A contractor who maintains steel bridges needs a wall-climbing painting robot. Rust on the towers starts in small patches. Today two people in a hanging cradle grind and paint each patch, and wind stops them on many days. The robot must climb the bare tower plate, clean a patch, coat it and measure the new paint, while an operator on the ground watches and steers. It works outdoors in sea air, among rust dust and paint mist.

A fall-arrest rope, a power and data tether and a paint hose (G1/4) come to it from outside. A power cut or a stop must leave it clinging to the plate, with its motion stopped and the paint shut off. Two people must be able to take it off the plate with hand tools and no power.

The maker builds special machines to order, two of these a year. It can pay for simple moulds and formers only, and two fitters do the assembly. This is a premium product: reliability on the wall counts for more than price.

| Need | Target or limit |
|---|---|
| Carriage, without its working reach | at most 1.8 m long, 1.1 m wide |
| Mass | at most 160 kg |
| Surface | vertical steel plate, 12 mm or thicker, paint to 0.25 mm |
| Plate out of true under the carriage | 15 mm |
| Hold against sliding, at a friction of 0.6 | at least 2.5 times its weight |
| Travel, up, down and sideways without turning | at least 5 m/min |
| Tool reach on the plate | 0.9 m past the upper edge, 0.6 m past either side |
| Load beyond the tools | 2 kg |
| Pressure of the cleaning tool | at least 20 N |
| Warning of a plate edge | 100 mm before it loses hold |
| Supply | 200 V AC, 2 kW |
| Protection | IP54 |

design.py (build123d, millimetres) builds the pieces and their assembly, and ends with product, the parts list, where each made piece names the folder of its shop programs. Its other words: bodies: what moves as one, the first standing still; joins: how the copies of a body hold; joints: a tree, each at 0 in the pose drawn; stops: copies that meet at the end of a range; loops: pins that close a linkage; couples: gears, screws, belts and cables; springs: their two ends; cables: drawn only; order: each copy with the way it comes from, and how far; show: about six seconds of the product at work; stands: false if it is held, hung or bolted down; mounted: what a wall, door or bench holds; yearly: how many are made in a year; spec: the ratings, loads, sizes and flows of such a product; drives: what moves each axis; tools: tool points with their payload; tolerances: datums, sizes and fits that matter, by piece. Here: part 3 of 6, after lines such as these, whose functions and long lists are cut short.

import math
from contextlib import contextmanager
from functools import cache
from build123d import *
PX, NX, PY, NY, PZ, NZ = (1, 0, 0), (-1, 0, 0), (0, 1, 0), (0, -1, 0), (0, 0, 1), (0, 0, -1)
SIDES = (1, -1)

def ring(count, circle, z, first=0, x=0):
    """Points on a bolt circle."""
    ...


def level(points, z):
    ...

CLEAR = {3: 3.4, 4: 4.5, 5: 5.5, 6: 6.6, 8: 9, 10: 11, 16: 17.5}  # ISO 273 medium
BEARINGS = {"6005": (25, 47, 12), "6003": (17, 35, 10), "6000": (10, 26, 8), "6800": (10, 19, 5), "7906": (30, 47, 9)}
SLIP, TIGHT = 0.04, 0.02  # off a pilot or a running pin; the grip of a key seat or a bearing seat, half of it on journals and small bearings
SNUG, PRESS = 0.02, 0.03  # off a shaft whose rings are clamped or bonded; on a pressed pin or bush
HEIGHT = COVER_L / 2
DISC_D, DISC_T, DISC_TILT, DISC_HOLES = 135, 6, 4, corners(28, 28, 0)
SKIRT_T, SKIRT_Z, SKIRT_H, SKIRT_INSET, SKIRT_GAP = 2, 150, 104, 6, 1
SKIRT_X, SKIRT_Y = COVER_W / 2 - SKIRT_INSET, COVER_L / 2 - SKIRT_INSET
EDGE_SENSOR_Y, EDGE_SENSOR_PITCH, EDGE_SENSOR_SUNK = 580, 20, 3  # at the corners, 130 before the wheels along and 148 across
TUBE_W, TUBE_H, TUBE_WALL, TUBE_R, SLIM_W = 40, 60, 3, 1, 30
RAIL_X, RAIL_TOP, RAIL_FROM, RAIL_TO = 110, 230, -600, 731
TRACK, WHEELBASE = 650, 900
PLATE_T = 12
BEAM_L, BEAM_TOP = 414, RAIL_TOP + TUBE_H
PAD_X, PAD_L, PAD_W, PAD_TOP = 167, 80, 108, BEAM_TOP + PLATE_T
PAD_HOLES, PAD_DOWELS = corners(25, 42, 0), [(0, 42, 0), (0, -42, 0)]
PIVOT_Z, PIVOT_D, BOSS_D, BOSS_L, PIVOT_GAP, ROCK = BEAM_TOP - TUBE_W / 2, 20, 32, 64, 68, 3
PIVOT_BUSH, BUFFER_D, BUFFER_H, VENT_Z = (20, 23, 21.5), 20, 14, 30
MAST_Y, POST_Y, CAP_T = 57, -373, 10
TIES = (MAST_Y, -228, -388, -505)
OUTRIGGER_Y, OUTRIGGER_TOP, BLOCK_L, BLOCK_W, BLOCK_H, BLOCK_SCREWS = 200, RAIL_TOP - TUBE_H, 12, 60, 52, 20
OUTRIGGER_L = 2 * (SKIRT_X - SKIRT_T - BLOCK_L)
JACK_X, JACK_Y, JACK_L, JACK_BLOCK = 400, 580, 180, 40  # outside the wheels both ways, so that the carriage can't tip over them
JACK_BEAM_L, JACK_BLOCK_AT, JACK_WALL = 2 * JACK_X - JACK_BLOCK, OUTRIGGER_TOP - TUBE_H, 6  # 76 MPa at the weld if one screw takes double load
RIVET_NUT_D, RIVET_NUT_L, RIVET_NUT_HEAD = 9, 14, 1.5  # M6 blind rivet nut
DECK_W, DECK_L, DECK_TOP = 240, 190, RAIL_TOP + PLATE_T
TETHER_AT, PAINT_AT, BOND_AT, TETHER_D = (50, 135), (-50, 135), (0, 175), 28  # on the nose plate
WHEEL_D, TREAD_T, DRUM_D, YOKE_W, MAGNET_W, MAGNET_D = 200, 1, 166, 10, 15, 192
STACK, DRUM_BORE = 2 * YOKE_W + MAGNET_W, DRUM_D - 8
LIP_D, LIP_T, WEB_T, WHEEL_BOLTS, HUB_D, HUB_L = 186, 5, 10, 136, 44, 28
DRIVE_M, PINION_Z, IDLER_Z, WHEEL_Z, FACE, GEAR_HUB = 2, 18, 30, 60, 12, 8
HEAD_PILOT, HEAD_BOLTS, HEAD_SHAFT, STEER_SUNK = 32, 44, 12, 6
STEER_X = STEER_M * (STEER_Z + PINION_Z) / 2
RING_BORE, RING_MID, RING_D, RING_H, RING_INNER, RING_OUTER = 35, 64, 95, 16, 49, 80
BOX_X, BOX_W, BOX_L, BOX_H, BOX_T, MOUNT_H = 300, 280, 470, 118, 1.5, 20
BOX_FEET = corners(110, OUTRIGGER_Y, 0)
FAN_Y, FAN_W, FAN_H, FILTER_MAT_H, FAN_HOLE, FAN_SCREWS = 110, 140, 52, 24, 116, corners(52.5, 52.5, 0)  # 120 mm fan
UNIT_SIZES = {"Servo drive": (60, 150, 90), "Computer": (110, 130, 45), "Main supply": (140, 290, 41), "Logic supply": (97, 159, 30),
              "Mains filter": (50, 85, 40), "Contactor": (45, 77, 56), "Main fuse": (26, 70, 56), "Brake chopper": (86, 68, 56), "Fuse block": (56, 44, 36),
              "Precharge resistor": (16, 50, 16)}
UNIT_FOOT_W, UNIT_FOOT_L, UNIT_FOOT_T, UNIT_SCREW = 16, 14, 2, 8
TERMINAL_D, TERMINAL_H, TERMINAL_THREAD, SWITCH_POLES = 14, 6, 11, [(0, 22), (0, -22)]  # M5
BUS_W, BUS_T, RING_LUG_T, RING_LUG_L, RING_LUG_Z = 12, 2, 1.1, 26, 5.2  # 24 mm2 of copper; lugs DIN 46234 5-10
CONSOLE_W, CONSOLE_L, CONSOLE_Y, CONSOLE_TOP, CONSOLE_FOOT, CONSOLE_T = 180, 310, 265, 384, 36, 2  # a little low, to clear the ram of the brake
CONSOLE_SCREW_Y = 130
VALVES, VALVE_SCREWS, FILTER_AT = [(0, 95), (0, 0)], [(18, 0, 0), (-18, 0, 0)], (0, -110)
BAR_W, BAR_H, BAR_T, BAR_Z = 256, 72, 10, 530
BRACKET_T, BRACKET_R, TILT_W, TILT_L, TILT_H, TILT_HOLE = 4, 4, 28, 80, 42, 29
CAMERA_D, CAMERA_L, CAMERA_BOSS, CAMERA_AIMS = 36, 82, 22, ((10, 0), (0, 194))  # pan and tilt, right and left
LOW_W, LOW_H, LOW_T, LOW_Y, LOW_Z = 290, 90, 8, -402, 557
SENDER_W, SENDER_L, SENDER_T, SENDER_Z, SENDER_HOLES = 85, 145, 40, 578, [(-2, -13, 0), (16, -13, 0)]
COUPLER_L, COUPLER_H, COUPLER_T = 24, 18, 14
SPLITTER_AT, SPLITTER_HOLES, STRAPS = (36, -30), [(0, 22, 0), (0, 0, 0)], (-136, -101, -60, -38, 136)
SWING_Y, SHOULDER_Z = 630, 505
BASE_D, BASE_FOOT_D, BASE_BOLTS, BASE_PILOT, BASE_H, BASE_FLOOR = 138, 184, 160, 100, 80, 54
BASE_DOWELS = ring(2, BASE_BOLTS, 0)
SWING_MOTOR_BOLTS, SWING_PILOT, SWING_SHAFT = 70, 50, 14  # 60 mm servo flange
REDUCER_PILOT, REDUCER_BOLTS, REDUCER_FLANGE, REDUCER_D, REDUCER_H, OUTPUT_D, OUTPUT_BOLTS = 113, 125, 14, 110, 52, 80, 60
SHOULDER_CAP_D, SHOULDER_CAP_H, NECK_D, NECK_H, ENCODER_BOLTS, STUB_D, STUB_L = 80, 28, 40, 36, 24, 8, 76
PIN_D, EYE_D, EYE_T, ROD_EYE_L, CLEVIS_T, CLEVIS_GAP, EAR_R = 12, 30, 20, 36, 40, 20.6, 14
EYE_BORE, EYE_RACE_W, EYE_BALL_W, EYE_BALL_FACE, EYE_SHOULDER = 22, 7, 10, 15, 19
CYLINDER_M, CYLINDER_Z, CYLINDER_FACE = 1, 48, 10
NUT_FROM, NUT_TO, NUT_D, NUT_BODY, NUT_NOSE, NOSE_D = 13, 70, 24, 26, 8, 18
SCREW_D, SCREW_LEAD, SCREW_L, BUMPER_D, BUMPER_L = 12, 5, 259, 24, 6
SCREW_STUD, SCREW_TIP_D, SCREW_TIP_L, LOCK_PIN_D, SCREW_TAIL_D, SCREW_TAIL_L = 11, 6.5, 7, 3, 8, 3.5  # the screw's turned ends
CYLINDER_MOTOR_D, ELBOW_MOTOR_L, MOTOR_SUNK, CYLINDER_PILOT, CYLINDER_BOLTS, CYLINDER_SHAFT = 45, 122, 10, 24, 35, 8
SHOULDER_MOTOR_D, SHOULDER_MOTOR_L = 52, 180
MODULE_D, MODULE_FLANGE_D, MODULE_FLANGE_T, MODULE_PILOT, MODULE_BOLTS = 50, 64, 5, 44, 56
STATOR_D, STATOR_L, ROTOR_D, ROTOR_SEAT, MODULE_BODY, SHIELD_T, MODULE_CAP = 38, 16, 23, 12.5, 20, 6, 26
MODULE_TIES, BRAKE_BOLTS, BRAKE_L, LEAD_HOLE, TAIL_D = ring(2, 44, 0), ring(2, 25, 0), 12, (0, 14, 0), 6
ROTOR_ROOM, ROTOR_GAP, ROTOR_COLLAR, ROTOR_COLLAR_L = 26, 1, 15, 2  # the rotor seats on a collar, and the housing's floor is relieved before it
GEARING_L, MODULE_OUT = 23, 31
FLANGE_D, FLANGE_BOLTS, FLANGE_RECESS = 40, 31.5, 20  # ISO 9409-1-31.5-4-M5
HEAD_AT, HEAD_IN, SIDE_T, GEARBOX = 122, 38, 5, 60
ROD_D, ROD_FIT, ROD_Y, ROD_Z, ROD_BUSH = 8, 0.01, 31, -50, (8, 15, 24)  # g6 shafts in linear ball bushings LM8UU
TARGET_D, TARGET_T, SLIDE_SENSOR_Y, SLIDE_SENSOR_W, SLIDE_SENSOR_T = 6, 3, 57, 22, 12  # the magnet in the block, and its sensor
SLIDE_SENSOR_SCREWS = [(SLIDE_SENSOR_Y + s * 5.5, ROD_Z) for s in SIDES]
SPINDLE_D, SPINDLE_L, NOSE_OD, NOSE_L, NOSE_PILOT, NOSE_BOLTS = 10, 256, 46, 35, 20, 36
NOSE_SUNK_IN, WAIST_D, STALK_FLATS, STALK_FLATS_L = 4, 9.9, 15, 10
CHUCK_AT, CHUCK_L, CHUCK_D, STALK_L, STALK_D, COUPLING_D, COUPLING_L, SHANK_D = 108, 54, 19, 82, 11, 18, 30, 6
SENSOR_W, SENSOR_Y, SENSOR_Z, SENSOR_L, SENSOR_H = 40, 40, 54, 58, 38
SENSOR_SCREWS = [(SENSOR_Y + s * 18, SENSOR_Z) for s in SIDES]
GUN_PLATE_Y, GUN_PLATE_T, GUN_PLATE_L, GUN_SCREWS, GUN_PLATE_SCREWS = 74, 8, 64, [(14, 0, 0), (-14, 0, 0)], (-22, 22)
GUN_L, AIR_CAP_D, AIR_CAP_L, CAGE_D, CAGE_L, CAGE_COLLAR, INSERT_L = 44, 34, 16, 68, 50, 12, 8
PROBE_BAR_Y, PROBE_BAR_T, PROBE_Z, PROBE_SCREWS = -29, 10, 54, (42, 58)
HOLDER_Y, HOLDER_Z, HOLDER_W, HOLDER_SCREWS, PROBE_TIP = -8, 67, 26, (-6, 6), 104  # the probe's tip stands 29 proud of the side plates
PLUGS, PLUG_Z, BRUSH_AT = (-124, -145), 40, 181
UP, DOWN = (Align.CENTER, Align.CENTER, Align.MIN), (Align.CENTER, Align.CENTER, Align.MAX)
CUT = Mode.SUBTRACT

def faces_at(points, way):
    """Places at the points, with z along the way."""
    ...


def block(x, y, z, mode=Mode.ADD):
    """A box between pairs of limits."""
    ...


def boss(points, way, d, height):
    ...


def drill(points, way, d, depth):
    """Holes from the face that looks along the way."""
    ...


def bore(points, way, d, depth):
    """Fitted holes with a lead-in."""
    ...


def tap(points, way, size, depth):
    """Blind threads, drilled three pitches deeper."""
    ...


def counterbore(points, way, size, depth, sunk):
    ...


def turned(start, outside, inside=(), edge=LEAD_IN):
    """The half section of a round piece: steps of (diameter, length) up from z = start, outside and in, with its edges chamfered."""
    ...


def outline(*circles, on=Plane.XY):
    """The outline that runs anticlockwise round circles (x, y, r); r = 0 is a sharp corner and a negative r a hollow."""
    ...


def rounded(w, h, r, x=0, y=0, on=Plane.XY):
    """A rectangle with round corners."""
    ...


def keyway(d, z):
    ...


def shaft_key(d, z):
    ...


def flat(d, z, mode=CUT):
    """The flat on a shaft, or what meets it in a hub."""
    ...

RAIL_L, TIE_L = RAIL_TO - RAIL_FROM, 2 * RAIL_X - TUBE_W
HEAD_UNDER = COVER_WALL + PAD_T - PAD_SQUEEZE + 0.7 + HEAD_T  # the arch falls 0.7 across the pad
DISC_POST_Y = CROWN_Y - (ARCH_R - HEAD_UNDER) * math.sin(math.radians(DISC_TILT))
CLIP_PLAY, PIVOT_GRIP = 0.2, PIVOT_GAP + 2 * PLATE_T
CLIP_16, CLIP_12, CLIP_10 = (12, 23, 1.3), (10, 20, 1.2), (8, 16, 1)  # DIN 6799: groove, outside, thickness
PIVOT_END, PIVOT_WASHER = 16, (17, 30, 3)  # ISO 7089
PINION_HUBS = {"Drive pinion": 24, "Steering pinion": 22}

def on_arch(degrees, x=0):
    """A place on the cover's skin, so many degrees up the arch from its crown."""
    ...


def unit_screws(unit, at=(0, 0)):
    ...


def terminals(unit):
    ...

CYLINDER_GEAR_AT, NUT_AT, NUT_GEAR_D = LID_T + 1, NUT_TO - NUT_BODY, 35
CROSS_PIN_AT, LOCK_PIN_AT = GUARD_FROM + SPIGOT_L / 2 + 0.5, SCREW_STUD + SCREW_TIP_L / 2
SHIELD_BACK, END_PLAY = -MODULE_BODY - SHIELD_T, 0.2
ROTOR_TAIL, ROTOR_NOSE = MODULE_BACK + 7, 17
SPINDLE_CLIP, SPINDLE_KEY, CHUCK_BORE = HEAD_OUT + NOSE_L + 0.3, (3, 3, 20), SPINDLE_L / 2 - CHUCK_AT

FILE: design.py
@cache
def make_spindle():
    """Runs in its two bearings only: the waist is free in the gearbox's quill, which drives it by the key."""
    groove, journal = (CLIP_10[0], CLIP_10[2] + 0.05), (SPINDLE_D - SNUG, SPINDLE_CLIP - HEAD_IN)
    end = (SPINDLE_D - SNUG, SPINDLE_L / 2 - SPINDLE_CLIP - groove[1])
    with BuildPart() as part:
        revolve(turned(-SPINDLE_L / 2, [end, groove, journal, (WAIST_D, 2 * HEAD_IN), journal, groove, end]), Axis.Z)
        with BuildSketch(Plane((SPINDLE_D / 2 - 1.8, 0, 0), x_dir=PZ, z_dir=PX)):
            SlotOverall(SPINDLE_KEY[2], SPINDLE_KEY[0] - TIGHT)
        extrude(amount=2, mode=CUT)
        for s in SIDES:
            flat(SPINDLE_D, (s * (CHUCK_AT + 4), s * (CHUCK_AT + 16)))
    return part.part


CHUCK_SCREWS = (CHUCK_BORE / 2, CHUCK_L - 10)


@cache
def make_pad_stalk():
    """A 15 mm spanner holds it while the pad is changed."""
    r = COUPLING_D / 2
    with BuildPart() as part:
        outside = [(COUPLING_D, COUPLING_L), (STALK_D, STALK_L - COUPLING_L), (6, 2), (8, 8)]
        revolve(turned(0, outside), Axis.Z)
        bore([(0, 0, 0)], NZ, SPINDLE_D, CHUCK_BORE + 2)
        drill([(r, 0, CHUCK_SCREWS[0])], PX, 4, r)
        for s in SIDES:
            block((-r, r), (s * STALK_FLATS / 2, s * r), (COUPLING_L - STALK_FLATS_L, COUPLING_L), CUT)
    return part.part


@cache
def make_brush_chuck():
    with BuildPart() as part:
        revolve(turned(0, [(CHUCK_D, CHUCK_L)], [(SPINDLE_D, CHUCK_BORE + 2), (SHANK_D, CHUCK_L - CHUCK_BORE - 2)]), Axis.Z)
        drill([(CHUCK_D / 2, 0, z) for z in CHUCK_SCREWS], PX, 4, CHUCK_D / 2)
    return part.part


@cache
def make_sensor_spacer():
    with BuildPart() as part:
        extrude(rounded(SENSOR_L, SENSOR_H, 3, SENSOR_Y, SENSOR_Z), HEAD_IN - SENSOR_W / 2)
        drill([(x, y, 0) for x, y in SENSOR_SCREWS], NZ, CLEAR[4], HEAD_IN)
    return part.part


@cache
def make_gun_plate():
    """z runs to the gun and y toward the wrist."""
    with BuildPart() as part:
        extrude(rounded(2 * HEAD_IN, GUN_PLATE_L, 1), GUN_PLATE_T / 2, both=True)
        drill(level(GUN_SCREWS, GUN_PLATE_T / 2), PZ, CLEAR[5], GUN_PLATE_T)
        for s in SIDES:
            tap([(s * HEAD_IN, y, 0) for y in GUN_PLATE_SCREWS], (s, 0, 0), 4, 9)
    return part.part


@cache
def make_probe_bar():
    with BuildPart() as part:
        extrude(rounded(2 * HEAD_IN, 34, 1, y=sum(PROBE_SCREWS) / 2), PROBE_BAR_T / 2, both=True)
        drill([(0, PROBE_Z, PROBE_BAR_T / 2)], PZ, 12, PROBE_BAR_T)
        for s in SIDES:
            tap([(s * HEAD_IN, y, 0) for y in PROBE_SCREWS], (s, 0, 0), 4, 9)
    return part.part


@cache
def make_probe_holder():
    """Bridges the side plates at the head's free end."""
    with BuildPart() as part:
        extrude(rounded(2 * HEAD_IN, HOLDER_W, 1), PROBE_BAR_T / 2, both=True)
        drill([(0, 0, PROBE_BAR_T / 2)], PZ, 12, PROBE_BAR_T)
        for s in SIDES:
            tap([(s * HEAD_IN, y, 0) for y in HOLDER_SCREWS], (s, 0, 0), 4, 9)
    return part.part


CAGE_INSERT = (0, AIR_CAP_D / 2 + INSERT_L + 1, CAGE_COLLAR / 2)


@cache
def make_nozzle_guard():
    collar, wire = CAGE_COLLAR, 4.5
    with BuildPart() as part:
        revolve(turned(0, [(AIR_CAP_D + 10, collar)], [(AIR_CAP_D + 0.4, collar)]), Axis.Z)
        boss([CAGE_INSERT], NY, 10, INSERT_L - 1)
        drill([CAGE_INSERT], PY, 5, INSERT_L + 2)
        revolve(turned(CAGE_L - wire, [(CAGE_D, wire)], [(CAGE_D - 2 * wire, wire)], edge=1), Axis.Z)
        for low, high in zip(ring(6, AIR_CAP_D + 5, collar - 2), ring(6, CAGE_D - wire, CAGE_L - wire / 2)):
            strut = Vector(high) - Vector(low)
            boss([low], strut, 3.2, strut.length)
    return part.part


# ---------------------------------------------------------------- standard parts
SCREW_HEADS = {3: (5.5, 2.5), 4: (7, 3), 5: (8.5, 4), 6: (10, 5), 8: (13, 6), 10: (16, 8)}  # ISO 4762: head and key
BUTTON_HEADS = {3: (5.7, 1.65), 4: (7.6, 2.2), 5: (9.5, 2.75), 6: (10.5, 3.3)}  # ISO 7380
NUTS = {4: (7, 3.2), 5: (8, 4.7), 16: (24, 14.8)}  # ISO 4032
THIN_NUT, LOCK_NUT, CLINCH_SHANK = 8, 5, 5.4


def hexagon(flats, z, height, mode=Mode.ADD):
    with BuildSketch(Plane.XY.offset(z)) as section:
        RegularPolygon(flats / 2, 6, major_radius=False)
    extrude(section.sketch, height, mode=mode)


@cache
def make_cap_screw(size, length):
    head, key = SCREW_HEADS[size]
    with BuildPart() as part:
        revolve(turned(-length, [(size, length), (head, size)], edge=0), Axis.Z)
        hexagon(key, size, -0.55 * size, CUT)
    return part.part


@cache
def make_button_screw(size, length):
    head, high = BUTTON_HEADS[size]
    with BuildPart() as part:
        Cylinder(size / 2, length, align=DOWN)
        Cone(head / 2, 0.4 * size, high, align=UP)
        hexagon(0.6 * size, high, -0.6 * high, CUT)
    return part.part


@cache
def make_set_screw(size, length):
    with BuildPart() as part:
        Cylinder(size / 2, length, align=DOWN)
        hexagon(size / 2, 0, -size / 2, CUT)
    return part.part


@cache
def make_jack_bolt():
    with BuildPart() as part:
        Cylinder(8, JACK_L, align=DOWN)
        hexagon(NUTS[16][0], 0, 10)
    return part.part


@cache
def make_nut(size, flats, height):
    with BuildPart() as part:
        hexagon(flats, 0, height)
        drill([(0, 0, 0)], NZ, size, height)
    return part.part


KNOB_STUD = 20


@cache
def make_clamping_knob():
    with BuildPart() as part:
        revolve(turned(-KNOB_STUD, [(5, KNOB_STUD), (26, 30), (16, 10), (22, 14)], edge=1), Axis.Z)
    return part.part


@cache
def make_sleeve(hole, outer, length):
    """A plain ring or pin on z = 0."""
    with BuildPart() as part:
        revolve(turned(0, [(outer, length)], [(hole, length)], 0), Axis.Z)
    return part.part


@cache
def make_clip(groove, outer, thickness):
    with BuildPart() as part:
        revolve(turned(0, [(outer, thickness)], [(groove, thickness)], 0), Axis.Z)
        block((0, outer), (-0.42 * groove, 0.42 * groove), (0, thickness), CUT)
    return part.part


@cache
def make_key(width, height, length):
    """DIN 6885 A, lying along x on z = 0."""
    with BuildPart() as part:
        with BuildSketch():
            SlotOverall(length, width)
        extrude(amount=height)
    return part.part


RACES = {"6005": 32, "6003": 22.8, "6000": 15.1, "6800": 12.9, "7906": 36}  # outside of the inner ring


def make_inner_ring(number):
    hole, _, wide = BEARINGS[number]
    return make_sleeve(hole, RACES[number], wide)


def make_outer_ring(number):
    _, outer, wide = BEARINGS[number]
    return make_sleeve(RACES[number] + 0.4, outer, wide)


BUSH_FLANGE = 1.5


@cache
def make_pivot_bush():
    hole, outer, length = PIVOT_BUSH
    with BuildPart() as part:
        revolve(turned(BUSH_FLANGE - length, [(outer + PRESS, length - BUSH_FLANGE), (30, BUSH_FLANGE)], [(hole, length)], 0), Axis.Z)
    return part.part


@cache
def make_insert():
    with BuildPart() as part:
        revolve(turned(-INSERT_L, [(5, INSERT_L)], [(4, INSERT_L)], 0), Axis.Z)
    return part.part


PLUG_THREAD, MODULE_SOCKET_H, LEAD_PLUG_H, LEAD_PLUG_L = 7, 9, 12, 28
STRAIGHT_PLUGS = {12: (15, 40), 23: (26, 56)}  # thread: across and long


def plug_socket(point, way, size=12):
    """A plain round socket in a bought unit."""
    drill([point], way, size, PLUG_THREAD + 1)


@cache
def make_module_socket():
    """An M12 socket on an M8 x 1 stud, through which its wires pass."""
    with BuildPart() as part:
        revolve(turned(-3, [(8, 3), (16, MODULE_SOCKET_H)], [(5, MODULE_SOCKET_H + 3)], 0), Axis.Z)
        plug_socket((0, 0, MODULE_SOCKET_H), PZ)
    return part.part


LEAD_SOCKET_H, LEAD_SOCKET_THREAD, LEAD_SOCKET_L = 10, 13, 22


@cache
def make_lead_socket():
    """An M12 socket moulded on its cable; its M16 x 1.5 neck passes a bracket."""
    with BuildPart() as part:
        revolve(turned(-LEAD_SOCKET_L, [(11, LEAD_SOCKET_L - LEAD_SOCKET_THREAD), (16, LEAD_SOCKET_THREAD)], edge=0), Axis.Z)
        hexagon(19, 0, LEAD_SOCKET_H)
        plug_socket((0, 0, LEAD_SOCKET_H), PZ)
    return part.part

@cache
def make_lead_plug():
    """A low angled M12 plug; its lead leaves along x."""
    with BuildPart() as part:
        revolve(turned(-PLUG_THREAD, [(12, PLUG_THREAD), (15, LEAD_PLUG_H + 7)]), Axis.Z)
        boss([(0, 0, LEAD_PLUG_H)], PX, 12, LEAD_PLUG_L)
    return part.part


@cache
def make_straight_plug(size):
    d, length = STRAIGHT_PLUGS[size]
    with BuildPart() as part:
        revolve(turned(-PLUG_THREAD, [(size, PLUG_THREAD), (d, length - 10), (d - 4, 10)]), Axis.Z)
    return part.part


@cache
def make_video_plug():
    with BuildPart() as part:
        revolve(turned(-8, [(8, 8), (12, VIDEO_PLUG_L - 10), (8, 10)]), Axis.Z)
    return part.part


@cache
def make_buffer():
    with BuildPart() as part:
        Cone(0.42 * BUFFER_D, BUFFER_D / 2, BUFFER_H, align=DOWN)
    return part.part


@cache
def make_clinch_nut():
    with BuildPart() as part:
        revolve(turned(-0.9, [(CLINCH_SHANK, 0.9), (7.9, 2)], [(4, 2.9)], 0), Axis.Z)
    return part.part


RIVET_NUT_THREAD = 8


@cache
def make_rivet_nut():
    # The bulge that it throws up under the wall is left out
    with BuildPart() as part:
        inside = [(6, RIVET_NUT_THREAD), (7.4, RIVET_NUT_L - RIVET_NUT_THREAD + RIVET_NUT_HEAD)]
        revolve(turned(-RIVET_NUT_L, [(RIVET_NUT_D, RIVET_NUT_L), (13, RIVET_NUT_HEAD)], inside, 0), Axis.Z)
    return part.part


@cache
def make_corner_sealant():
    """A bead in a box's corner, whose inner faces are x = 0 and y = 0."""
    leg, t = 9, BOX_T
    with BuildPart() as part:
        extrude(outline((0, 0, 0), (leg, 0, 0), (0, leg, 0), on=Plane.XY.offset(t)), BOX_H - t)
        fillet(part.edges().group_by(Axis.Z)[0].sort_by(SortBy.LENGTH)[:2], t)
        block((-t, t), (-t, t), (0, 2 * t))
    return part.part


GLAND_L, GLAND_BORE = 25, 10


@cache
def make_gland():
    with BuildPart() as part:
        revolve(turned(-8, [(16, 8), (15.2, 5.5), (21, GLAND_L - 5.5)], [(GLAND_BORE, GLAND_L + 8)], 0), Axis.Z)
        hexagon(19, 0, 3.5)
        drill([(0, 0, GLAND_L)], PZ, GLAND_BORE, GLAND_L)
    return part.part


EYE_SHANK, EYE_CENTRE = 27, 31


@cache
def make_rope_eye():
    """DIN 580 M16."""
    with BuildPart() as part:
        revolve(turned(-EYE_SHANK, [(16, EYE_SHANK), (35, 11)], edge=0), Axis.Z)
        with Locations(Pos(0, 0, EYE_CENTRE + 1) * Rot(90, 0, 0)):
            Torus(24.5, 7, rotation=(0, 0, 90))
    return part.part


MOUNT_STUD = 18


@cache
def make_rubber_mount():
    with BuildPart() as part:
        revolve(turned(-MOUNT_STUD, [(6, MOUNT_STUD), (25, MOUNT_H)], [(0, MOUNT_STUD + MOUNT_H - 10), (6, 10)], 0), Axis.Z)
    return part.part


# ---------------------------------------------------------------- bought drives; a motor's face is z = 0, its shaft points up
JOURNAL, UNIT_PLAY, SERVO_W = 20, 0.4, 40
DRIVE_HEAD_D, DRIVE_HEAD_L, DRIVE_MOTOR_L, HEAD_THREAD = 52, 44, 108, 12
STEER_HEAD_L, STEER_MOTOR_Z, STEER_MOTOR_TO = 52, -29, 160
SWING_MOTOR_W, SWING_MOTOR_L, SWING_FLANGE_T, SWING_SHAFT_L = 60, 165, 7, 30
DRIVE_GLAND, STEER_SOCKET, SWING_SOCKET = (28, 0, -DRIVE_HEAD_L - 3), (STEER_MOTOR_TO, 0, STEER_MOTOR_Z), (0, -SWING_MOTOR_W / 2 - 8, -96)


def motor_nose(pilot, shaft, bolts):
    """The pilot, the shaft's way in and four M4 threads."""
    boss([(0, 0, 0)], PZ, pilot - SLIP, 2)
    drill([(0, 0, 2)], PZ, shaft + UNIT_PLAY, JOURNAL + 3)
    drill(ring(4, bolts, 0, 45), PZ, 4, HEAD_THREAD)


@cache
def make_motor_shaft(d, length, key, slip=0):
    with BuildPart() as part:
        revolve(turned(-JOURNAL, [(d - slip, JOURNAL + length)]), Axis.Z)
        shaft_key(d, (length - 1 - key, length - 1))
    return part.part


@cache
def make_drive_motor():
    with BuildPart() as part:
        Cylinder(DRIVE_HEAD_D / 2, DRIVE_HEAD_L, align=DOWN)
        extrude(rounded(SERVO_W, SERVO_W, 5, on=Plane.XY.offset(-DRIVE_HEAD_L)), -DRIVE_MOTOR_L)
        boss([DRIVE_GLAND], NX, 16, 12)
        motor_nose(HEAD_PILOT, HEAD_SHAFT, HEAD_BOLTS)
    return part.part


@cache
def make_steering_motor():
    with BuildPart() as part:
        Cylinder(DRIVE_HEAD_D / 2, STEER_HEAD_L, align=DOWN)
        boss([(0, 0, STEER_MOTOR_Z)], PX, SERVO_W - 2, 62)
        extrude(rounded(SERVO_W, SERVO_W, 5, y=STEER_MOTOR_Z, on=Plane.YZ.offset(62)), STEER_MOTOR_TO - 62)
        plug_socket(STEER_SOCKET, PX)
        motor_nose(HEAD_PILOT, HEAD_SHAFT, HEAD_BOLTS)
    return part.part


def cylinder_motor(d, length):
    """Planetary head, motor, and the cap over brake and encoder."""
    with BuildPart() as part:
        revolve(turned(-length, [(d - 3, 22), (d, length - 64), (CYLINDER_MOTOR_D - 2, 2), (CYLINDER_MOTOR_D, 40)]), Axis.Z)
        plug_socket((0, 0, -length), NZ)
        motor_nose(CYLINDER_PILOT, CYLINDER_SHAFT, CYLINDER_BOLTS)
    return part.part


@cache
def make_shoulder_motor():
    return cylinder_motor(SHOULDER_MOTOR_D, SHOULDER_MOTOR_L)


@cache
def make_elbow_motor():
    return cylinder_motor(CYLINDER_MOTOR_D, ELBOW_MOTOR_L)


@cache
def make_swing_motor():
    with BuildPart() as part:
        extrude(rounded(SWING_MOTOR_W, SWING_MOTOR_W, 4), -SWING_FLANGE_T)
        with BuildSketch():
            RectangleRounded(SWING_MOTOR_W, SWING_MOTOR_W, 4)
            Rectangle(SWING_MOTOR_W, SWING_MOTOR_W, rotation=45, mode=Mode.INTERSECT)
        extrude(amount=-SWING_MOTOR_L)
        boss([SWING_SOCKET], PY, 28, 12)
        plug_socket(SWING_SOCKET, NY, 23)
        boss([(0, 0, 0)], PZ, SWING_PILOT - SLIP, 3)
        drill([(0, 0, 3)], PZ, SWING_SHAFT + UNIT_PLAY, JOURNAL + 4)
        drill(ring(4, SWING_MOTOR_BOLTS, 0, 45), PZ, CLEAR[5], SWING_FLANGE_T)
    return part.part


OUTPUT_THREAD, GENERATOR_D = 16, 62


@cache
def make_swing_reducer():
    """Circular spline and outer race, on the arm base at z = 0."""
    with BuildPart() as part:
        outside = [(REDUCER_PILOT - SLIP, 6), (BASE_D, REDUCER_FLANGE), (REDUCER_D, REDUCER_H - REDUCER_FLANGE - 6)]
        revolve(turned(-6, outside, [(OUTPUT_D + UNIT_PLAY, 30), (94 + UNIT_PLAY, 16), (OUTPUT_D + UNIT_PLAY, REDUCER_H - 46)]), Axis.Z)
        drill(ring(8, REDUCER_BOLTS, 0), NZ, CLEAR[6], REDUCER_FLANGE)
    return part.part


@cache
def make_swing_flexspline():
    with BuildPart() as part:
        outside = [(OUTPUT_D - SLIP, 28.2), (94, 15.6), (OUTPUT_D - SLIP, REDUCER_H - 39.8)]
        revolve(turned(-4, outside, [(GENERATOR_D + UNIT_PLAY, 20), (0, REDUCER_H - 16)]), Axis.Z)
        drill(ring(8, OUTPUT_BOLTS, REDUCER_H, 22.5), PZ, 8, OUTPUT_THREAD)
    return part.part


@cache
def make_swing_generator():
    with BuildPart() as part:
        revolve(turned(-14, [(28, 12), (GENERATOR_D, 17)], [(SWING_SHAFT, 29)]), Axis.Z)
        keyway(SWING_SHAFT, (-14, 15))
    return part.part


RING_SUNK = 5.2


@cache
def make_slewing_inner():
    with BuildPart() as part:
        revolve(turned(0, [(RING_MID, 6.2), (RING_MID + 5, 4.6), (RING_MID, RING_H - 10.8)], [(RING_BORE, RING_H)], 0), Axis.Z)
        counterbore(ring(6, RING_INNER, RING_H), PZ, 5, RING_H, RING_SUNK)
    return part.part


@cache
def make_slewing_outer():
    with BuildPart() as part:
        inside = [(RING_MID + UNIT_PLAY, 5), (RING_MID + 5 + UNIT_PLAY, 5), (RING_MID + UNIT_PLAY, RING_H - 10)]
        revolve(turned(1, [(RING_D - SLIP, RING_H)], inside, 0), Axis.Z)
        drill(ring(6, RING_OUTER, RING_H + 1), PZ, 5, RING_H)
    return part.part


CYLINDER_SHAFT_L, SCREW_END = CYLINDER_GEAR_AT + CYLINDER_FACE - MOTOR_SUNK, -SCREW_L - SCREW_TAIL_L


@cache
def make_ball_screw():
    """From the rod eye's face at z = 0, back through the nut."""
    with BuildPart() as part:
        revolve(turned(SCREW_END, [(SCREW_TAIL_D - SNUG, SCREW_TAIL_L), (SCREW_D, SCREW_L), (8, SCREW_STUD), (SCREW_TIP_D, SCREW_TIP_L)], edge=0), Axis.Z)
        drill([(0, 0, SCREW_END)], NZ, 4, 12)
        drill([(0, SCREW_D / 2, LOCK_PIN_AT)], PY, LOCK_PIN_D, SCREW_D)
    return part.part


@cache
def make_eye_bearing():
    """Its ball and its race are drawn as one"""
    proud = (EYE_BALL_FACE, (EYE_BALL_W - EYE_RACE_W) / 2)
    with BuildPart() as part:
        revolve(turned(-EYE_BALL_W / 2, [proud, (EYE_BORE, EYE_RACE_W), proud], [(PIN_D, EYE_BALL_W)], 0.3), Axis.Z)
    return part.part


@cache
def make_ball_nut():
    with BuildPart() as part:
        revolve(turned(NUT_AT - NUT_NOSE, [(NOSE_D, NUT_NOSE), (NUT_D - SLIP, NUT_BODY)], [(SCREW_D + 0.1, NUT_NOSE + NUT_BODY)], 0), Axis.Z)
    return part.part


def flatted_hub(d, hole, z, length):
    with BuildPart() as part:
        revolve(turned(z, [(d, length)], [(hole, length)], 0), Axis.Z)
        flat(hole, (z, z + length), Mode.ADD)
    return part.part


ENCODER_D, ENCODER_L, ENCODER_HUB = 48, 46, 14


@cache
def make_shoulder_encoder():
    with BuildPart() as part:
        outside = [(ENCODER_D - 4, 8), (ENCODER_D, ENCODER_L - 8)]
        revolve(turned(0, outside, [(ENCODER_HUB + UNIT_PLAY, 19), (0, ENCODER_L - 19)], 1), Axis.Z)
        drill(ring(3, ENCODER_BOLTS, 0), NZ, 3, 7)
        plug_socket((0, 0, ENCODER_L), PZ)
    return part.part


@cache
def make_encoder_hub():
    return flatted_hub(ENCODER_HUB, STUB_D, 0.5, 18)


GEARING_END, GEARING_SUNK, FLANGE_THREAD = MODULE_FLANGE_T + GEARING_L, 3, 9


@cache
def make_wrist_reducer():
    with BuildPart() as part:
        inside = [(MODULE_PILOT, 3), (FLANGE_D + UNIT_PLAY, 11), (46 + UNIT_PLAY, 6), (FLANGE_D + UNIT_PLAY, GEARING_L - 20)]
        revolve(turned(MODULE_FLANGE_T, [(MODULE_FLANGE_D, GEARING_L)], inside), Axis.Z)
        drill(ring(6, MODULE_BOLTS, GEARING_END), PZ, CLEAR[3], GEARING_L)
        drill(ring(6, MODULE_BOLTS, GEARING_END), PZ, 6, GEARING_SUNK)
    return part.part


@cache
def make_wrist_flexspline():
    """Ends in an ISO 9409-1-31.5-4-M5 flange."""
    with BuildPart() as part:
        outside = [(FLANGE_D - SLIP, 10.2), (46, 5.6), (FLANGE_D - SLIP, MODULE_OUT - 24.8)]
        revolve(turned(9, outside, [(32 + UNIT_PLAY, 9), (0, MODULE_OUT - 22), (FLANGE_RECESS, 4)]), Axis.Z)
        drill(ring(4, FLANGE_BOLTS, MODULE_OUT, 45), PZ, 5, FLANGE_THREAD)
        drill(ring(1, FLANGE_BOLTS, MODULE_OUT), PZ, 5, 6)
    return part.part


@cache
def make_wrist_generator():
    return flatted_hub(32, BEARINGS["6800"][0], 8, ROTOR_NOSE - 8)


STATOR_AT, BRAKE_AT, ENCODER_FOOT, SMALL_HUB = -ROTOR_GAP - STATOR_L, SHIELD_BACK - BRAKE_L, 1.5, 12


@cache
def make_wrist_brake():
    with BuildPart() as part:
        revolve(turned(BRAKE_AT, [(32, BRAKE_L)], [(SMALL_HUB + UNIT_PLAY, BRAKE_L)]), Axis.Z)
        drill(level(BRAKE_BOLTS, BRAKE_AT), NZ, CLEAR[3], BRAKE_L)
        block((-10, 10), (11, 17), (BRAKE_AT, SHIELD_BACK), CUT)
    return part.part


@cache
def make_brake_hub():
    return flatted_hub(SMALL_HUB, TAIL_D, BRAKE_AT + 1, BRAKE_L - 3)


@cache
def make_wrist_encoder():
    with BuildPart() as part:
        revolve(turned(BRAKE_AT - 9, [(18, 9 - ENCODER_FOOT), (32, ENCODER_FOOT)], [(0, 1.5), (SMALL_HUB + UNIT_PLAY, 7.5)], 0), Axis.Z)
        drill(level(BRAKE_BOLTS, BRAKE_AT), PZ, CLEAR[3], ENCODER_FOOT)
        block((-10, 10), (11, 17), (BRAKE_AT - ENCODER_FOOT, BRAKE_AT), CUT)
    return part.part


@cache
def make_encoder_disc():
    return flatted_hub(SMALL_HUB, TAIL_D, ROTOR_TAIL, 5)


# ---------------------------------------------------------------- bought tools
SPINDLE_MOTOR_D, SPINDLE_MOTOR_TO, QUILL_D, NOSE_THREAD = 74, 180, 16, 9


@cache
def make_spindle_motor():
    """A bevel gearbox with a hollow shaft along x, and its motor along -y."""
    with BuildPart() as part:
        extrude(rounded(GEARBOX, GEARBOX, 5, on=Plane.YZ), HEAD_IN, both=True)
        steps = [(56, 22), (SPINDLE_MOTOR_D, 16), (SPINDLE_MOTOR_D - 4, SPINDLE_MOTOR_TO - GEARBOX / 2 - 68), (SPINDLE_MOTOR_D, 30)]
        revolve(Rot(90, 0, 0) * turned(GEARBOX / 2, steps, edge=2), Axis.Y)
        ties = [(x, -SPINDLE_MOTOR_TO - 3, z) for x, z, _ in ring(4, SPINDLE_MOTOR_D - 14, 0, 45)]  # the end cap's screws
        boss(ties, PY, 7, 3)
        drill(ties, NY, 3, 2)
        block((-20, 20), (PLUGS[0] + 14, PLUGS[1] - 14), (20, PLUG_Z))
        drill([(0, y, PLUG_Z) for y in PLUGS], PZ, 12, 8)
        drill([(HEAD_IN, 0, 0)], PX, QUILL_D + UNIT_PLAY, 2 * HEAD_IN)
        drill([(10 + UNIT_PLAY / 2, 0, 0)], PX, 36 + UNIT_PLAY, 20 + UNIT_PLAY)
        for s in SIDES:
            drill([(s * HEAD_IN, y, z) for y, z, _ in ring(4, NOSE_BOLTS, 0, 45)], (s, 0, 0), 3, NOSE_THREAD)
            bore([(s * HEAD_IN, 0, 0)], (s, 0, 0), NOSE_PILOT, NOSE_SUNK_IN + 0.5)
    return part.part


@cache
def make_spindle_quill():
    end = HEAD_IN - NOSE_SUNK_IN - 1
    with BuildPart() as part:
        revolve(turned(-end, [(QUILL_D, end - 10), (36, 20), (QUILL_D, end - 10)], [(SPINDLE_D, 2 * end)]), Axis.Z)
        keyway(SPINDLE_D, (-HEAD_IN, HEAD_IN))
    return part.part


PLUG_H, PLUG_L = 26, 42


@cache
def make_motor_plug():
    """An angled M12 plug; its lead leaves along x."""
    with BuildPart() as part:
        revolve(turned(-7, [(12, 7), (17, PLUG_H + 8)]), Axis.Z)
        boss([(0, 0, PLUG_H)], PX, 15, PLUG_L)
    return part.part


PAD_OD, PAD_HIGH, BRUSH_SHANK, CUP_D, CUP_L, BRISTLE_D, BRISTLE_L = 110, 32, 46, 46, 23, 66, 26


@cache
def make_sanding_pad():
    with BuildPart() as part:
        with BuildSketch(Plane.XZ):
            Polygon((4, 0), (13, 0), (15, 12), (PAD_OD / 2 - 3, PAD_HIGH - 8), (PAD_OD / 2, PAD_HIGH - 4), (PAD_OD / 2, PAD_HIGH), (0, PAD_HIGH), (0, 12), (4, 12), align=None)
        revolve(axis=Axis.Z)
    return part.part


@cache
def make_brush_cup():
    with BuildPart() as part:
        with BuildSketch(Plane.XZ):
            Polygon((0, -BRUSH_SHANK), (SHANK_D / 2, -BRUSH_SHANK), (SHANK_D / 2, -4), (8, -4), (8, 0), (CUP_D / 2 - 5, 0), (CUP_D / 2 - 2, 3),
                    (CUP_D / 2, CUP_L), (CUP_D / 2 - 1, CUP_L), (CUP_D / 2 - 3, 4), (8, 4), (8, 10), (12, 10), (12, 12), (0, 12), align=None)
        revolve(axis=Axis.Z)
    return part.part


@cache
def make_brush_wire():
    with BuildPart() as part:
        with BuildSketch(Plane.XZ):
            Polygon((8, 4), (CUP_D / 2 - 3, 4), (CUP_D / 2 - 1, CUP_L), (BRISTLE_D / 2 - 2, CUP_L + 4), (BRISTLE_D / 2, CUP_L + BRISTLE_L),
                    (20, CUP_L + BRISTLE_L), (13, 10), (8, 10), align=None)
        revolve(axis=Axis.Z)
    return part.part


GUN_W, GUN_PORT = 44, (0, 22, 20)


@cache
def make_spray_gun():
    with BuildPart() as part:
        extrude(rounded(GUN_W, GUN_W, 4), GUN_L)
        revolve(turned(GUN_L, [(AIR_CAP_D, AIR_CAP_L), (14, 6)], [(0, AIR_CAP_L), (1.2, 6)]), Axis.Z)
        boss([GUN_PORT], PY, 15, 10)  # G1/4 paint inlet
        drill(GUN_SCREWS, NZ, 5, 10)
    return part.part


@cache
def make_distance_sensor():
    with BuildPart() as part:
        extrude(rounded(SENSOR_L, SENSOR_H, 3, SENSOR_Y, SENSOR_Z), SENSOR_W / 2, both=True)
        drill([(x, y, SENSOR_W / 2) for x, y in SENSOR_SCREWS], PZ, 4, SENSOR_W)
        drill([(SENSOR_Y + SENSOR_L / 2, SENSOR_Z, s * 9) for s in SIDES], PX, 12, 1)
    return part.part


@cache
def make_slide_sensor():
    """Bridges the side plates, and reads the magnet in the slide block across a gap."""
    with BuildPart() as part:
        extrude(rounded(SLIDE_SENSOR_W, SLIDE_SENSOR_T, 1, SLIDE_SENSOR_Y, ROD_Z), HEAD_IN, both=True)
        for s in SIDES:
            drill([(x, y, s * HEAD_IN) for x, y in SLIDE_SENSOR_SCREWS], (0, 0, s), 4, UNIT_THREAD)
    return part.part


PROBE_D, PROBE_L = 30, 40


@cache
def make_probe_amplifier():
    with BuildPart() as part:
        revolve(turned(-PROBE_BAR_T, [(12, PROBE_BAR_T), (PROBE_D, PROBE_L)]), Axis.Z)
    return part.part


PROBE_SHANK = 24


@cache
def make_thickness_probe():
    """Its tip springs back 8 into its sleeve; the two are drawn as one"""
    tip = PROBE_TIP - HOLDER_Z - PROBE_BAR_T / 2
    with BuildPart() as part:
        revolve(turned(-PROBE_SHANK, [(12, PROBE_SHANK), (14, tip - 10), (8, 10)]), Axis.Z)
        hexagon(17, 0, 5)
    return part.part


# ---------------------------------------------------------------- bought electrics and paint parts
CAMERA_BACK, INCH_SCREW, INCH_SCREW_L = 34, 6.35, 12


@cache
def make_camera():
    """Looks along x, over its foot at z = 0; 1/4-20 UNC socket."""
    steps = [(CAMERA_D + 4, 48), (CAMERA_D, CAMERA_L - 48)]
    with BuildPart() as part:
        lens = turned(-CAMERA_BACK, steps, [(0, CAMERA_L - 6), (CAMERA_D - 5, 6)], 1)
        revolve(Pos(0, 0, CAMERA_BOSS) * Rot(0, 90, 0) * lens, Axis((0, 0, CAMERA_BOSS), PX))
        boss([(0, 0, 0)], PZ, 22, CAMERA_BOSS / 2)
        drill([(0, 0, 0)], NZ, INCH_SCREW, 9)
    return part.part


@cache
def make_camera_screw():
    with BuildPart() as part:
        revolve(turned(-INCH_SCREW_L, [(INCH_SCREW, INCH_SCREW_L), (18, 9)]), Axis.Z)
    return part.part


AERIAL_D, AERIAL_L, VIDEO_SOCKET, VIDEO_PLUG_L = 34, 40, (28, 0, SENDER_T / 2), 30


@cache
def make_transmitter():
    """Hangs below y = 0, with a stub aerial at one lower corner."""
    stub = SENDER_W / 2 - AERIAL_D / 2
    with BuildPart() as part:
        extrude(rounded(SENDER_W, SENDER_L, 4, y=-SENDER_L / 2), SENDER_T)
        fillet(part.faces().filter_by(Axis.Z).edges(), 3)
        block((-SENDER_W / 2, 12 - SENDER_W / 2), (-SENDER_L, 22 - SENDER_L), (0, SENDER_T), CUT)
        boss([(stub, 4 - SENDER_L, SENDER_T / 2)], NY, AERIAL_D - 1, AERIAL_L + 4)
        fillet(part.faces().sort_by(Axis.Y)[0].edges(), 14)
        drill(SENDER_HOLES, NZ, 4, SENDER_T)
        drill([VIDEO_SOCKET], PY, 8, 9)
    return part.part


SPLITTER_W, SPLITTER_L, SPLITTER_T = 40, 74, 32


@cache
def make_splitter():
    with BuildPart() as part:
        extrude(rounded(SPLITTER_W, SPLITTER_L, 5), SPLITTER_T)
        fillet(part.faces().sort_by(Axis.Z)[-1].edges(), 3)
        drill(SPLITTER_HOLES, NZ, 4, 10)
    return part.part


@cache
def make_video_coupler():
    """Joins the pole camera's lead to its transmitter's, on the lower bracket's upper edge at y = 0."""
    with BuildPart() as part:
        extrude(rounded(COUPLER_H, COUPLER_T, 3, x=COUPLER_H / 2, on=Plane.YZ), COUPLER_L / 2, both=True)
    return part.part


@cache
def make_strap():
    high, wide, thick = LOW_T + BRACKET_T, 16, 1.5
    with BuildPart() as part:
        extrude(rounded(LOW_H + 2 * thick, high + 2 * thick, thick, y=LOW_T - high / 2, on=Plane.YZ), wide / 2, both=True)
        block((-wide, wide), (-LOW_H / 2, LOW_H / 2), (-BRACKET_T, LOW_T), CUT)
    return part.part


EDGE_SENSOR_H, EDGE_SENSOR_T = 48, 18
EDGE_SOCKET = (0, -20, EDGE_SENSOR_T)


@cache
def make_edge_sensor():
    """On the skirt's inner face at z = 0; it looks along -y, at the wall."""
    with BuildPart() as part:
        extrude(rounded(32, EDGE_SENSOR_H + 10, 3, y=5 - EDGE_SENSOR_H / 2), EDGE_SENSOR_T)
        drill([(s * EDGE_SENSOR_PITCH / 2, 0, 0) for s in SIDES], NZ, 4, 10)
        plug_socket(EDGE_SOCKET, PZ)
    return part.part


UNIT_THREAD = 9
LINK_SOCKETS = [(x, y, UNIT_SIZES["Servo drive"][2]) for x, y in ((-12, 60), (12, 30))]  # on a drive, to its two neighbours


@cache
def make_unit(unit):
    """A supply, drive or switch that stands in a box."""
    w, length, h = UNIT_SIZES[unit]
    with BuildPart() as part:
        extrude(rounded(w, length, 2), h)
        extrude(rounded(UNIT_FOOT_W, length + 2 * UNIT_FOOT_L, 2), UNIT_FOOT_T)
        drill(unit_screws(unit), NZ, CLEAR[4], UNIT_FOOT_T)
        for terminal in terminals(unit):
            boss([terminal], NZ, TERMINAL_D, TERMINAL_H)
            drill([terminal], PZ, 5, TERMINAL_THREAD)
        if unit == "Servo drive":
            for socket in LINK_SOCKETS:
                plug_socket(socket, PZ)
    return part.part


@cache
def make_ring_lug():
    """Its core leaves along x."""
    with BuildPart() as part:
        extrude(outline((0, 0, 5), (14, -3, 0), (14, 3, 0)), RING_LUG_T)
        boss([(RING_LUG_L, 0, RING_LUG_Z)], NX, 10, 16)
        drill([(0, 0, 0)], NZ, 5.3, RING_LUG_T)
    return part.part


@cache
def make_filter_hood(height):
    """Sits on its gasket over a lid's opening; the louvres face down the wall, and the mat and fan inside are left out"""
    with BuildPart() as part:
        extrude(rounded(FAN_W, FAN_W, 8), height)
        drill([(0, 0, 0)], NZ, FAN_HOLE, height - 3)
        for z in range(6, height - 6, 7):
            block((-45, 45), (-FAN_W / 2, 0), (z, z + 5), CUT)
        drill(FAN_SCREWS, NZ, 4, UNIT_THREAD)
    return part.part


SOCKET_OUT, SOCKET_IN, SOCKET_BACK = 22, 20, 20


@cache
def make_tether_socket():
    with BuildPart() as part:
        outside = [(22, SOCKET_BACK), (TETHER_D, SOCKET_IN), (38, 4), (32, SOCKET_OUT - 4)]
        revolve(turned(-SOCKET_IN - SOCKET_BACK, outside, [(0, SOCKET_BACK + SOCKET_IN + 6), (26, SOCKET_OUT - 6)]), Axis.Z)
    return part.part


INLET_L = 24


@cache
def make_paint_inlet():
    """G1/4 nipples at both ends; its M16 x 1.5 body passes the nose plate."""
    with BuildPart() as part:
        revolve(turned(-INLET_L - 10, [(13.2, 10), (16, INLET_L + 6), (13.2, 12)], [(7, INLET_L + 28)]), Axis.Z)
        hexagon(22, 0, 6)
        drill([(0, 0, 6)], PZ, 7, 6)
    return part.part


VALVE_H, VALVE_PORT_Z, COIL_D, COIL_H = 26, 15, 44, 30


@cache
def make_paint_valve():
    """G1/4 ports along y."""
    with BuildPart() as part:
        extrude(rounded(48, 44, 4), VALVE_H)
        revolve(turned(VALVE_H, [(COIL_D, COIL_H), (16, 6)], edge=1.5), Axis.Z)
        drill([(0, 22, VALVE_PORT_Z)], PY, 11.8, 44)
        drill(VALVE_SCREWS, NZ, 4, UNIT_THREAD)
    return part.part


FILTER_H = 62


@cache
def make_paint_filter():
    """G1/4 at both ends; its M16 x 1.5 neck passes the console."""
    with BuildPart() as part:
        revolve(turned(-14, [(16, 14), (36, FILTER_H - 10), (20, 10)], [(9, FILTER_H + 14)]), Axis.Z)
    return part.part

# ---------------------------------------------------------------- placing
AT, BODIES, JOINS, ORDER = {}, {"chassis": []}, [], [[]]
JOINTS, LOOPS, COUPLES, DRIVES, STOPS, SPRINGS, LEADS = [], [], [], [], [], [], {}
HERE, FLIP, FROM_SIDE = Location(), Rot(180, 0, 0), 200
LOCKED, PATCHED = "Cap screw with thread lock", "Cap screw with nylon patch"


def frame(origin, x=PX, z=PZ):
    return Location(Plane(origin, x_dir=x, z_dir=z))


def spots(points, turn=HERE):
    return [Pos(p) * turn for p in points]


class Site:
    """A frame on one body, in which pieces are put together."""

    def __init__(self, body, place):
        self.body, self.place = body, place

    def __mul__(self, shift):
        return Site(self.body, self.place * shift)

    def on(self, body):
        return Site(body, self.place)

    def point(self, p=(0, 0, 0)):
        return [round(v, 4) for v in (self.place * Pos(p)).position]

    def way(self, v=PZ):
        return [round(c, 6) for c in (self.place * Pos(Vector(v).normalized())).position - self.place.position]

    def copy(self, piece, at=HERE):
        AT.setdefault(piece, []).append(self.place * at)
        name = f"{piece}-{len(AT[piece])}"
        BODIES.setdefault(self.body, []).append(name)
        return name

    def step(self, copies, way, travel):
        ORDER[-1].append({"put": copies, "from": self.way(way), "travel": travel} if ORDER[-1] else {"put": copies})
        return copies

    def put(self, piece, way=PZ, travel=40, at=HERE):
        return self.step([self.copy(piece, at)], way, travel)[0]

    def put_from_side(self, piece, out, aside):
        """In a tight place a piece comes from the side, and then straight in along z."""
        if not aside:
            return self.put(piece, PZ, out)
        path = [[round(length * c, 3) for c in way] for length, way in ((out, self.way()), (FROM_SIDE, aside))]
        ORDER[-1].append({"put": [self.copy(piece)], "path": path})
        return ORDER[-1][-1]["put"][0]

    def put_all(self, piece, places, way=PZ, travel=40):
        return self.step([self.copy(piece, at) for at in places], way, travel)

    def screws(self, size, length, points, way=PZ, kind="Cap screw", sunk=0):
        return self.put_all(f"{kind} M{size}x{length}", faces_at(points, way), way, length + sunk + 2)

    def unit(self, parts, way=PZ, travel=40):
        """The parts of one bought unit, each (piece, body) or (piece, body, place)."""
        return self.step([self.on(body).copy(piece, *at) for piece, body, *at in parts], way, travel)

    def bearing(self, number, inner, way=PZ, travel=15):
        return self.unit([(f"Bearing {number} outer ring", self.body), (f"Bearing {number} inner ring", inner)], way, travel)

    @contextmanager
    def group(self, name, way=PZ, travel=40):
        ORDER.append([])
        yield
        steps = ORDER.pop()
        first = not ORDER[-1]
        ORDER[-1] += [{"group": name, "steps": steps}, {"put": [f"@{name}"]} if first else {"put": [f"@{name}"], "from": self.way(way), "travel": travel}]

    def joint(self, name, moves, kind="hinge", axis=PZ, **more):
        JOINTS.append({"name": name, "type": kind, "on": self.body, "moves": moves, "at": self.point(), "axis": self.way(axis), **more})
        return self.on(moves)


def join(how, pieces, *others):
    for piece in [pieces] if isinstance(pieces, str) else pieces:
        JOINS.extend([piece, other, how] for other in others)


def couple(follows, drive, ratio, between, **more):
    COUPLES.append({"follows": follows, "drive": drive, "ratio": ratio, "between": between, **more})


def drive(joint, by, rated, peak, speed, brake=True):
    DRIVES.append({"joint": joint, "by": by, "rated": rated, "peak": peak, "speed": speed, "brake": brake})


def run(site, *points):
    """A stretch of cable."""
    return [(site.body, Vector(site.point(p))) for p in points]


def about(limits, pose):
    return [limit - pose for limit in limits]


CHASSIS = Site("chassis", Pos(0, 0, HEIGHT) * Rot(90, 0, 0))
ALONG_Y = frame((0, 0, 0), NX, PY)  # z up the carriage, y off the wall
ALONG_X = frame((0, 0, 0), PY, PX)  # z across the carriage, y off the wall


# ---------------------------------------------------------------- chassis and rocking beam
def beam_pads(site, beam):
    pads = site.put_all("Beam pad", spots([(s * PAD_X, 0, BEAM_TOP) for s in SIDES]))
    join("weld", pads, beam)
    dowels = [[(s * PAD_X, y, PAD_TOP - 10) for _, y, _ in PAD_DOWELS] for s in SIDES]
    for pad, points in zip(pads, dowels):
        join("press", site.put_all("Dowel 6x20", spots(points)), pad)

def weld_chassis(site):
    rails = site.put_all("Rail", spots([(s * RAIL_X, RAIL_FROM, RAIL_TOP - TUBE_H / 2) for s in SIDES], ALONG_Y))
    ties = site.put_all("Tie", spots([(-TIE_L / 2, y, RAIL_TOP - TUBE_W / 2) for y in TIES], ALONG_X), PZ, 60)
    beam = site.put("Upper beam", at=Pos(-BEAM_L / 2, WHEELBASE / 2, RAIL_TOP + TUBE_H / 2) * ALONG_X)
    deck = site.put("Deck", at=Pos(0, SWING_Y, RAIL_TOP))
    nose = site.put("Nose plate", PY, at=Pos(0, RAIL_TO, 0) * ALONG_Y)
    outriggers = site.put_all("Outrigger", spots([(-OUTRIGGER_L / 2, s * OUTRIGGER_Y, OUTRIGGER_TOP - TUBE_W / 2) for s in SIDES], ALONG_X), NZ)
    jack_beams = site.put_all("Jack beam", [Rot(0, 0, turn) * Pos(-JACK_BEAM_L / 2, JACK_Y, OUTRIGGER_TOP - TUBE_H / 2) * ALONG_X for turn in (0, 180)], NZ)
    join("weld", ties + outriggers + jack_beams + [beam, deck, nose], *rails)
    for outrigger, jack_beam, end in zip(outriggers, jack_beams, SIDES):
        for s in SIDES:
            way = (s, 0, 0)
            join("weld", site.put("Outrigger block", way, at=frame((s * (SKIRT_X - SKIRT_T), end * OUTRIGGER_Y, SKIRT_Z), PY, way)), outrigger)
            join("weld", site.put("Jack block", way, at=Pos(s * JACK_X, end * JACK_Y, JACK_BLOCK_AT)), jack_beam)
    posts = (("Mast", MAST_Y, "Mast cap", Pos(0, MAST_Y, BAR_Z - CAP_T)),
             ("Cover post", DISC_POST_Y, "Post head", on_arch(-DISC_TILT) * Pos(0, 0, -HEAD_UNDER)),
             ("Lower post", POST_Y, "Post cap", Pos(0, POST_Y, LOW_Z - CAP_T)))
    for tie, (piece, y, cap, top) in zip(ties, posts):
        post = site.put(piece, at=Pos(0, y, RAIL_TOP))
        join("weld", post, tie, site.put(cap, at=top))
    lugs = []
    for tie, piece, y in zip(ties[2:], ("Locking lug", "Pivot lug"), (PIVOT_GAP / 2, -PIVOT_GAP / 2 - PLATE_T)):
        lugs.append(site.put(piece, at=Pos(0, y - WHEELBASE / 2, PIVOT_Z) * ALONG_Y))
        join("weld", lugs[-1], tie)
    beam_pads(site * Pos(0, WHEELBASE / 2, 0), beam)
    join("press", site.put_all("Dowel 6x20", spots([(x, SWING_Y, DECK_TOP - 10) for x, _, _ in BASE_DOWELS])), deck)
    for rail, outrigger, s in zip(rails, outriggers, SIDES):
        on_rail = [(s * RAIL_X, CONSOLE_Y + i * CONSOLE_SCREW_Y, RAIL_TOP) for i in SIDES]
        on_outrigger = [(i * BOX_X + x, y, OUTRIGGER_TOP) for i in SIDES for x, y, _ in BOX_FEET if y * s > 0]
        for member, points in ((rail, on_rail), (outrigger, on_outrigger)):
            join("crimp", site.put_all("Rivet nut", spots(points), PZ, 18), member)
    return rails


def rocking_beam(site, rails):
    buffers = site.put_all("Beam buffer", spots([(s * RAIL_X, 0, RAIL_TOP) for s in SIDES], FLIP))
    for buffer, rail in zip(buffers, rails):
        join("glue", buffer, rail)
    pivot = site * frame((0, 0, PIVOT_Z), PX, NY)
    rock = pivot.joint("rock", "rocking beam", range=[-ROCK, ROCK], holds_by="load")  # its two wheels follow the wall
    with site.group("rocking beam", PZ, 70):
        beam = site.on(rock.body).put("Rocking beam", at=Pos(-BEAM_L / 2, 0, PIVOT_Z) * ALONG_X)
        hub = rock.put("Pivot boss", PZ, 70)
        join("weld", hub, beam)
        beam_pads(site.on(rock.body), beam)
        for side in (HERE, FLIP):
            join("press", (rock * side).put("Pivot bush", at=Pos(0, 0, BOSS_L / 2)), hub)
    (pivot * FLIP).put("Pivot pin", NZ, 105)
    end = pivot * FLIP * Pos(0, 0, PIVOT_GRIP / 2)  # on the wall the pin hangs by this clip and washer
    end.put_from_side("Washer M16", 9, end.way(NX))
    end.put("Clip 12", NX, 30, Pos(0, 0, PIVOT_WASHER[2] + CLIP_PLAY + 0.025))
    site.screws(6, 12, [(0, PIVOT_GAP / 2 + PLATE_T / 2, PIVOT_Z + PIVOT_D / 2 + 12)], kind="Set screw")
    STOPS.extend({"joint": "rock", "at": s * ROCK, "between": [beam, buffer]} for s, buffer in zip(SIDES, buffers[::-1]))
    return site.on(rock.body)


# ---------------------------------------------------------------- wheel units
TREADS = []


def stack_wheel(wheel):
    """Two magnets, like poles inward, each between two yokes; all are bonded to the drums of the flanges."""
    first, rings, z = wheel.put("Wheel flange", at=FLIP), [], -STACK
    for piece in ("Yoke", "Magnet ring", "Yoke") * 2:
        layer = wheel * Pos(0, 0, z)
        if piece == "Yoke":
            with layer.group(f"yoke {len(TREADS) + 1}", PZ, 45):
                rings.append(layer.put(piece))
                TREADS.append(layer.copy("Tread"))
                ORDER[-1].append({"put": TREADS[-1:], "in_place": "poured"})
            join("overmould", TREADS[-1], rings[-1])
        else:
            rings.append(layer.put(piece, PZ, 45))
        z += YOKE_W if piece == "Yoke" else MAGNET_W
    join("glue", rings[:3], first)
    join("glue", rings[3:], wheel.put("Wheel flange", PZ, 45))
    for side in (HERE, FLIP):
        (wheel * side).screws(6, 20, ring(3, WHEEL_BOLTS, WEB_T, 30), kind=LOCKED)


def key_at(z, radius):
    return frame((radius, 0, z), PZ, PX)


def keyed_pinion(site, piece, way):
    """A pinion whose hub points along z, with its set screw opposite the key."""
    gear = site.put(piece, way, 45)
    site.screws(4, (PINION_HUBS[piece] - HEAD_SHAFT) // 2, [(-PINION_HUBS[piece] / 2, 0, FACE + GEAR_HUB / 2)], NX, "Set screw")
    return gear


STEER_FACE = frame((STEER_X, 0, PAD_TOP + PLATE_T - STEER_SUNK), PX, NZ)


def lead_plug(site, point, way, tail, aside=None):
    """Puts an angled plug into a socket that faces along the way; returns the last stretch of its lead."""
    plug = site * frame(point, tail, way)
    plug.put_from_side("Lead plug", PLUG_THREAD + 2, aside and site.way(aside))
    return run(plug, *[(LEAD_PLUG_L + x, 0, LEAD_PLUG_H) for x in (16, 0)])


def straight_plug(site, point, way, size, aside=None, out=PLUG_THREAD + 2):
    plug = site * faces_at([point], way)[0]
    plug.put_from_side(f"Straight plug M{size}", out, aside and site.way(aside))
    return run(plug, *[(0, 0, STRAIGHT_PLUGS[size][1] + z) for z in (16, 0)])


def unit_corner(name):
    """A wheel unit's end and side of the carriage; their product is the unit's edge that faces the boxes."""
    return [1 if word in name else -1 for word in ("upper", "right")]
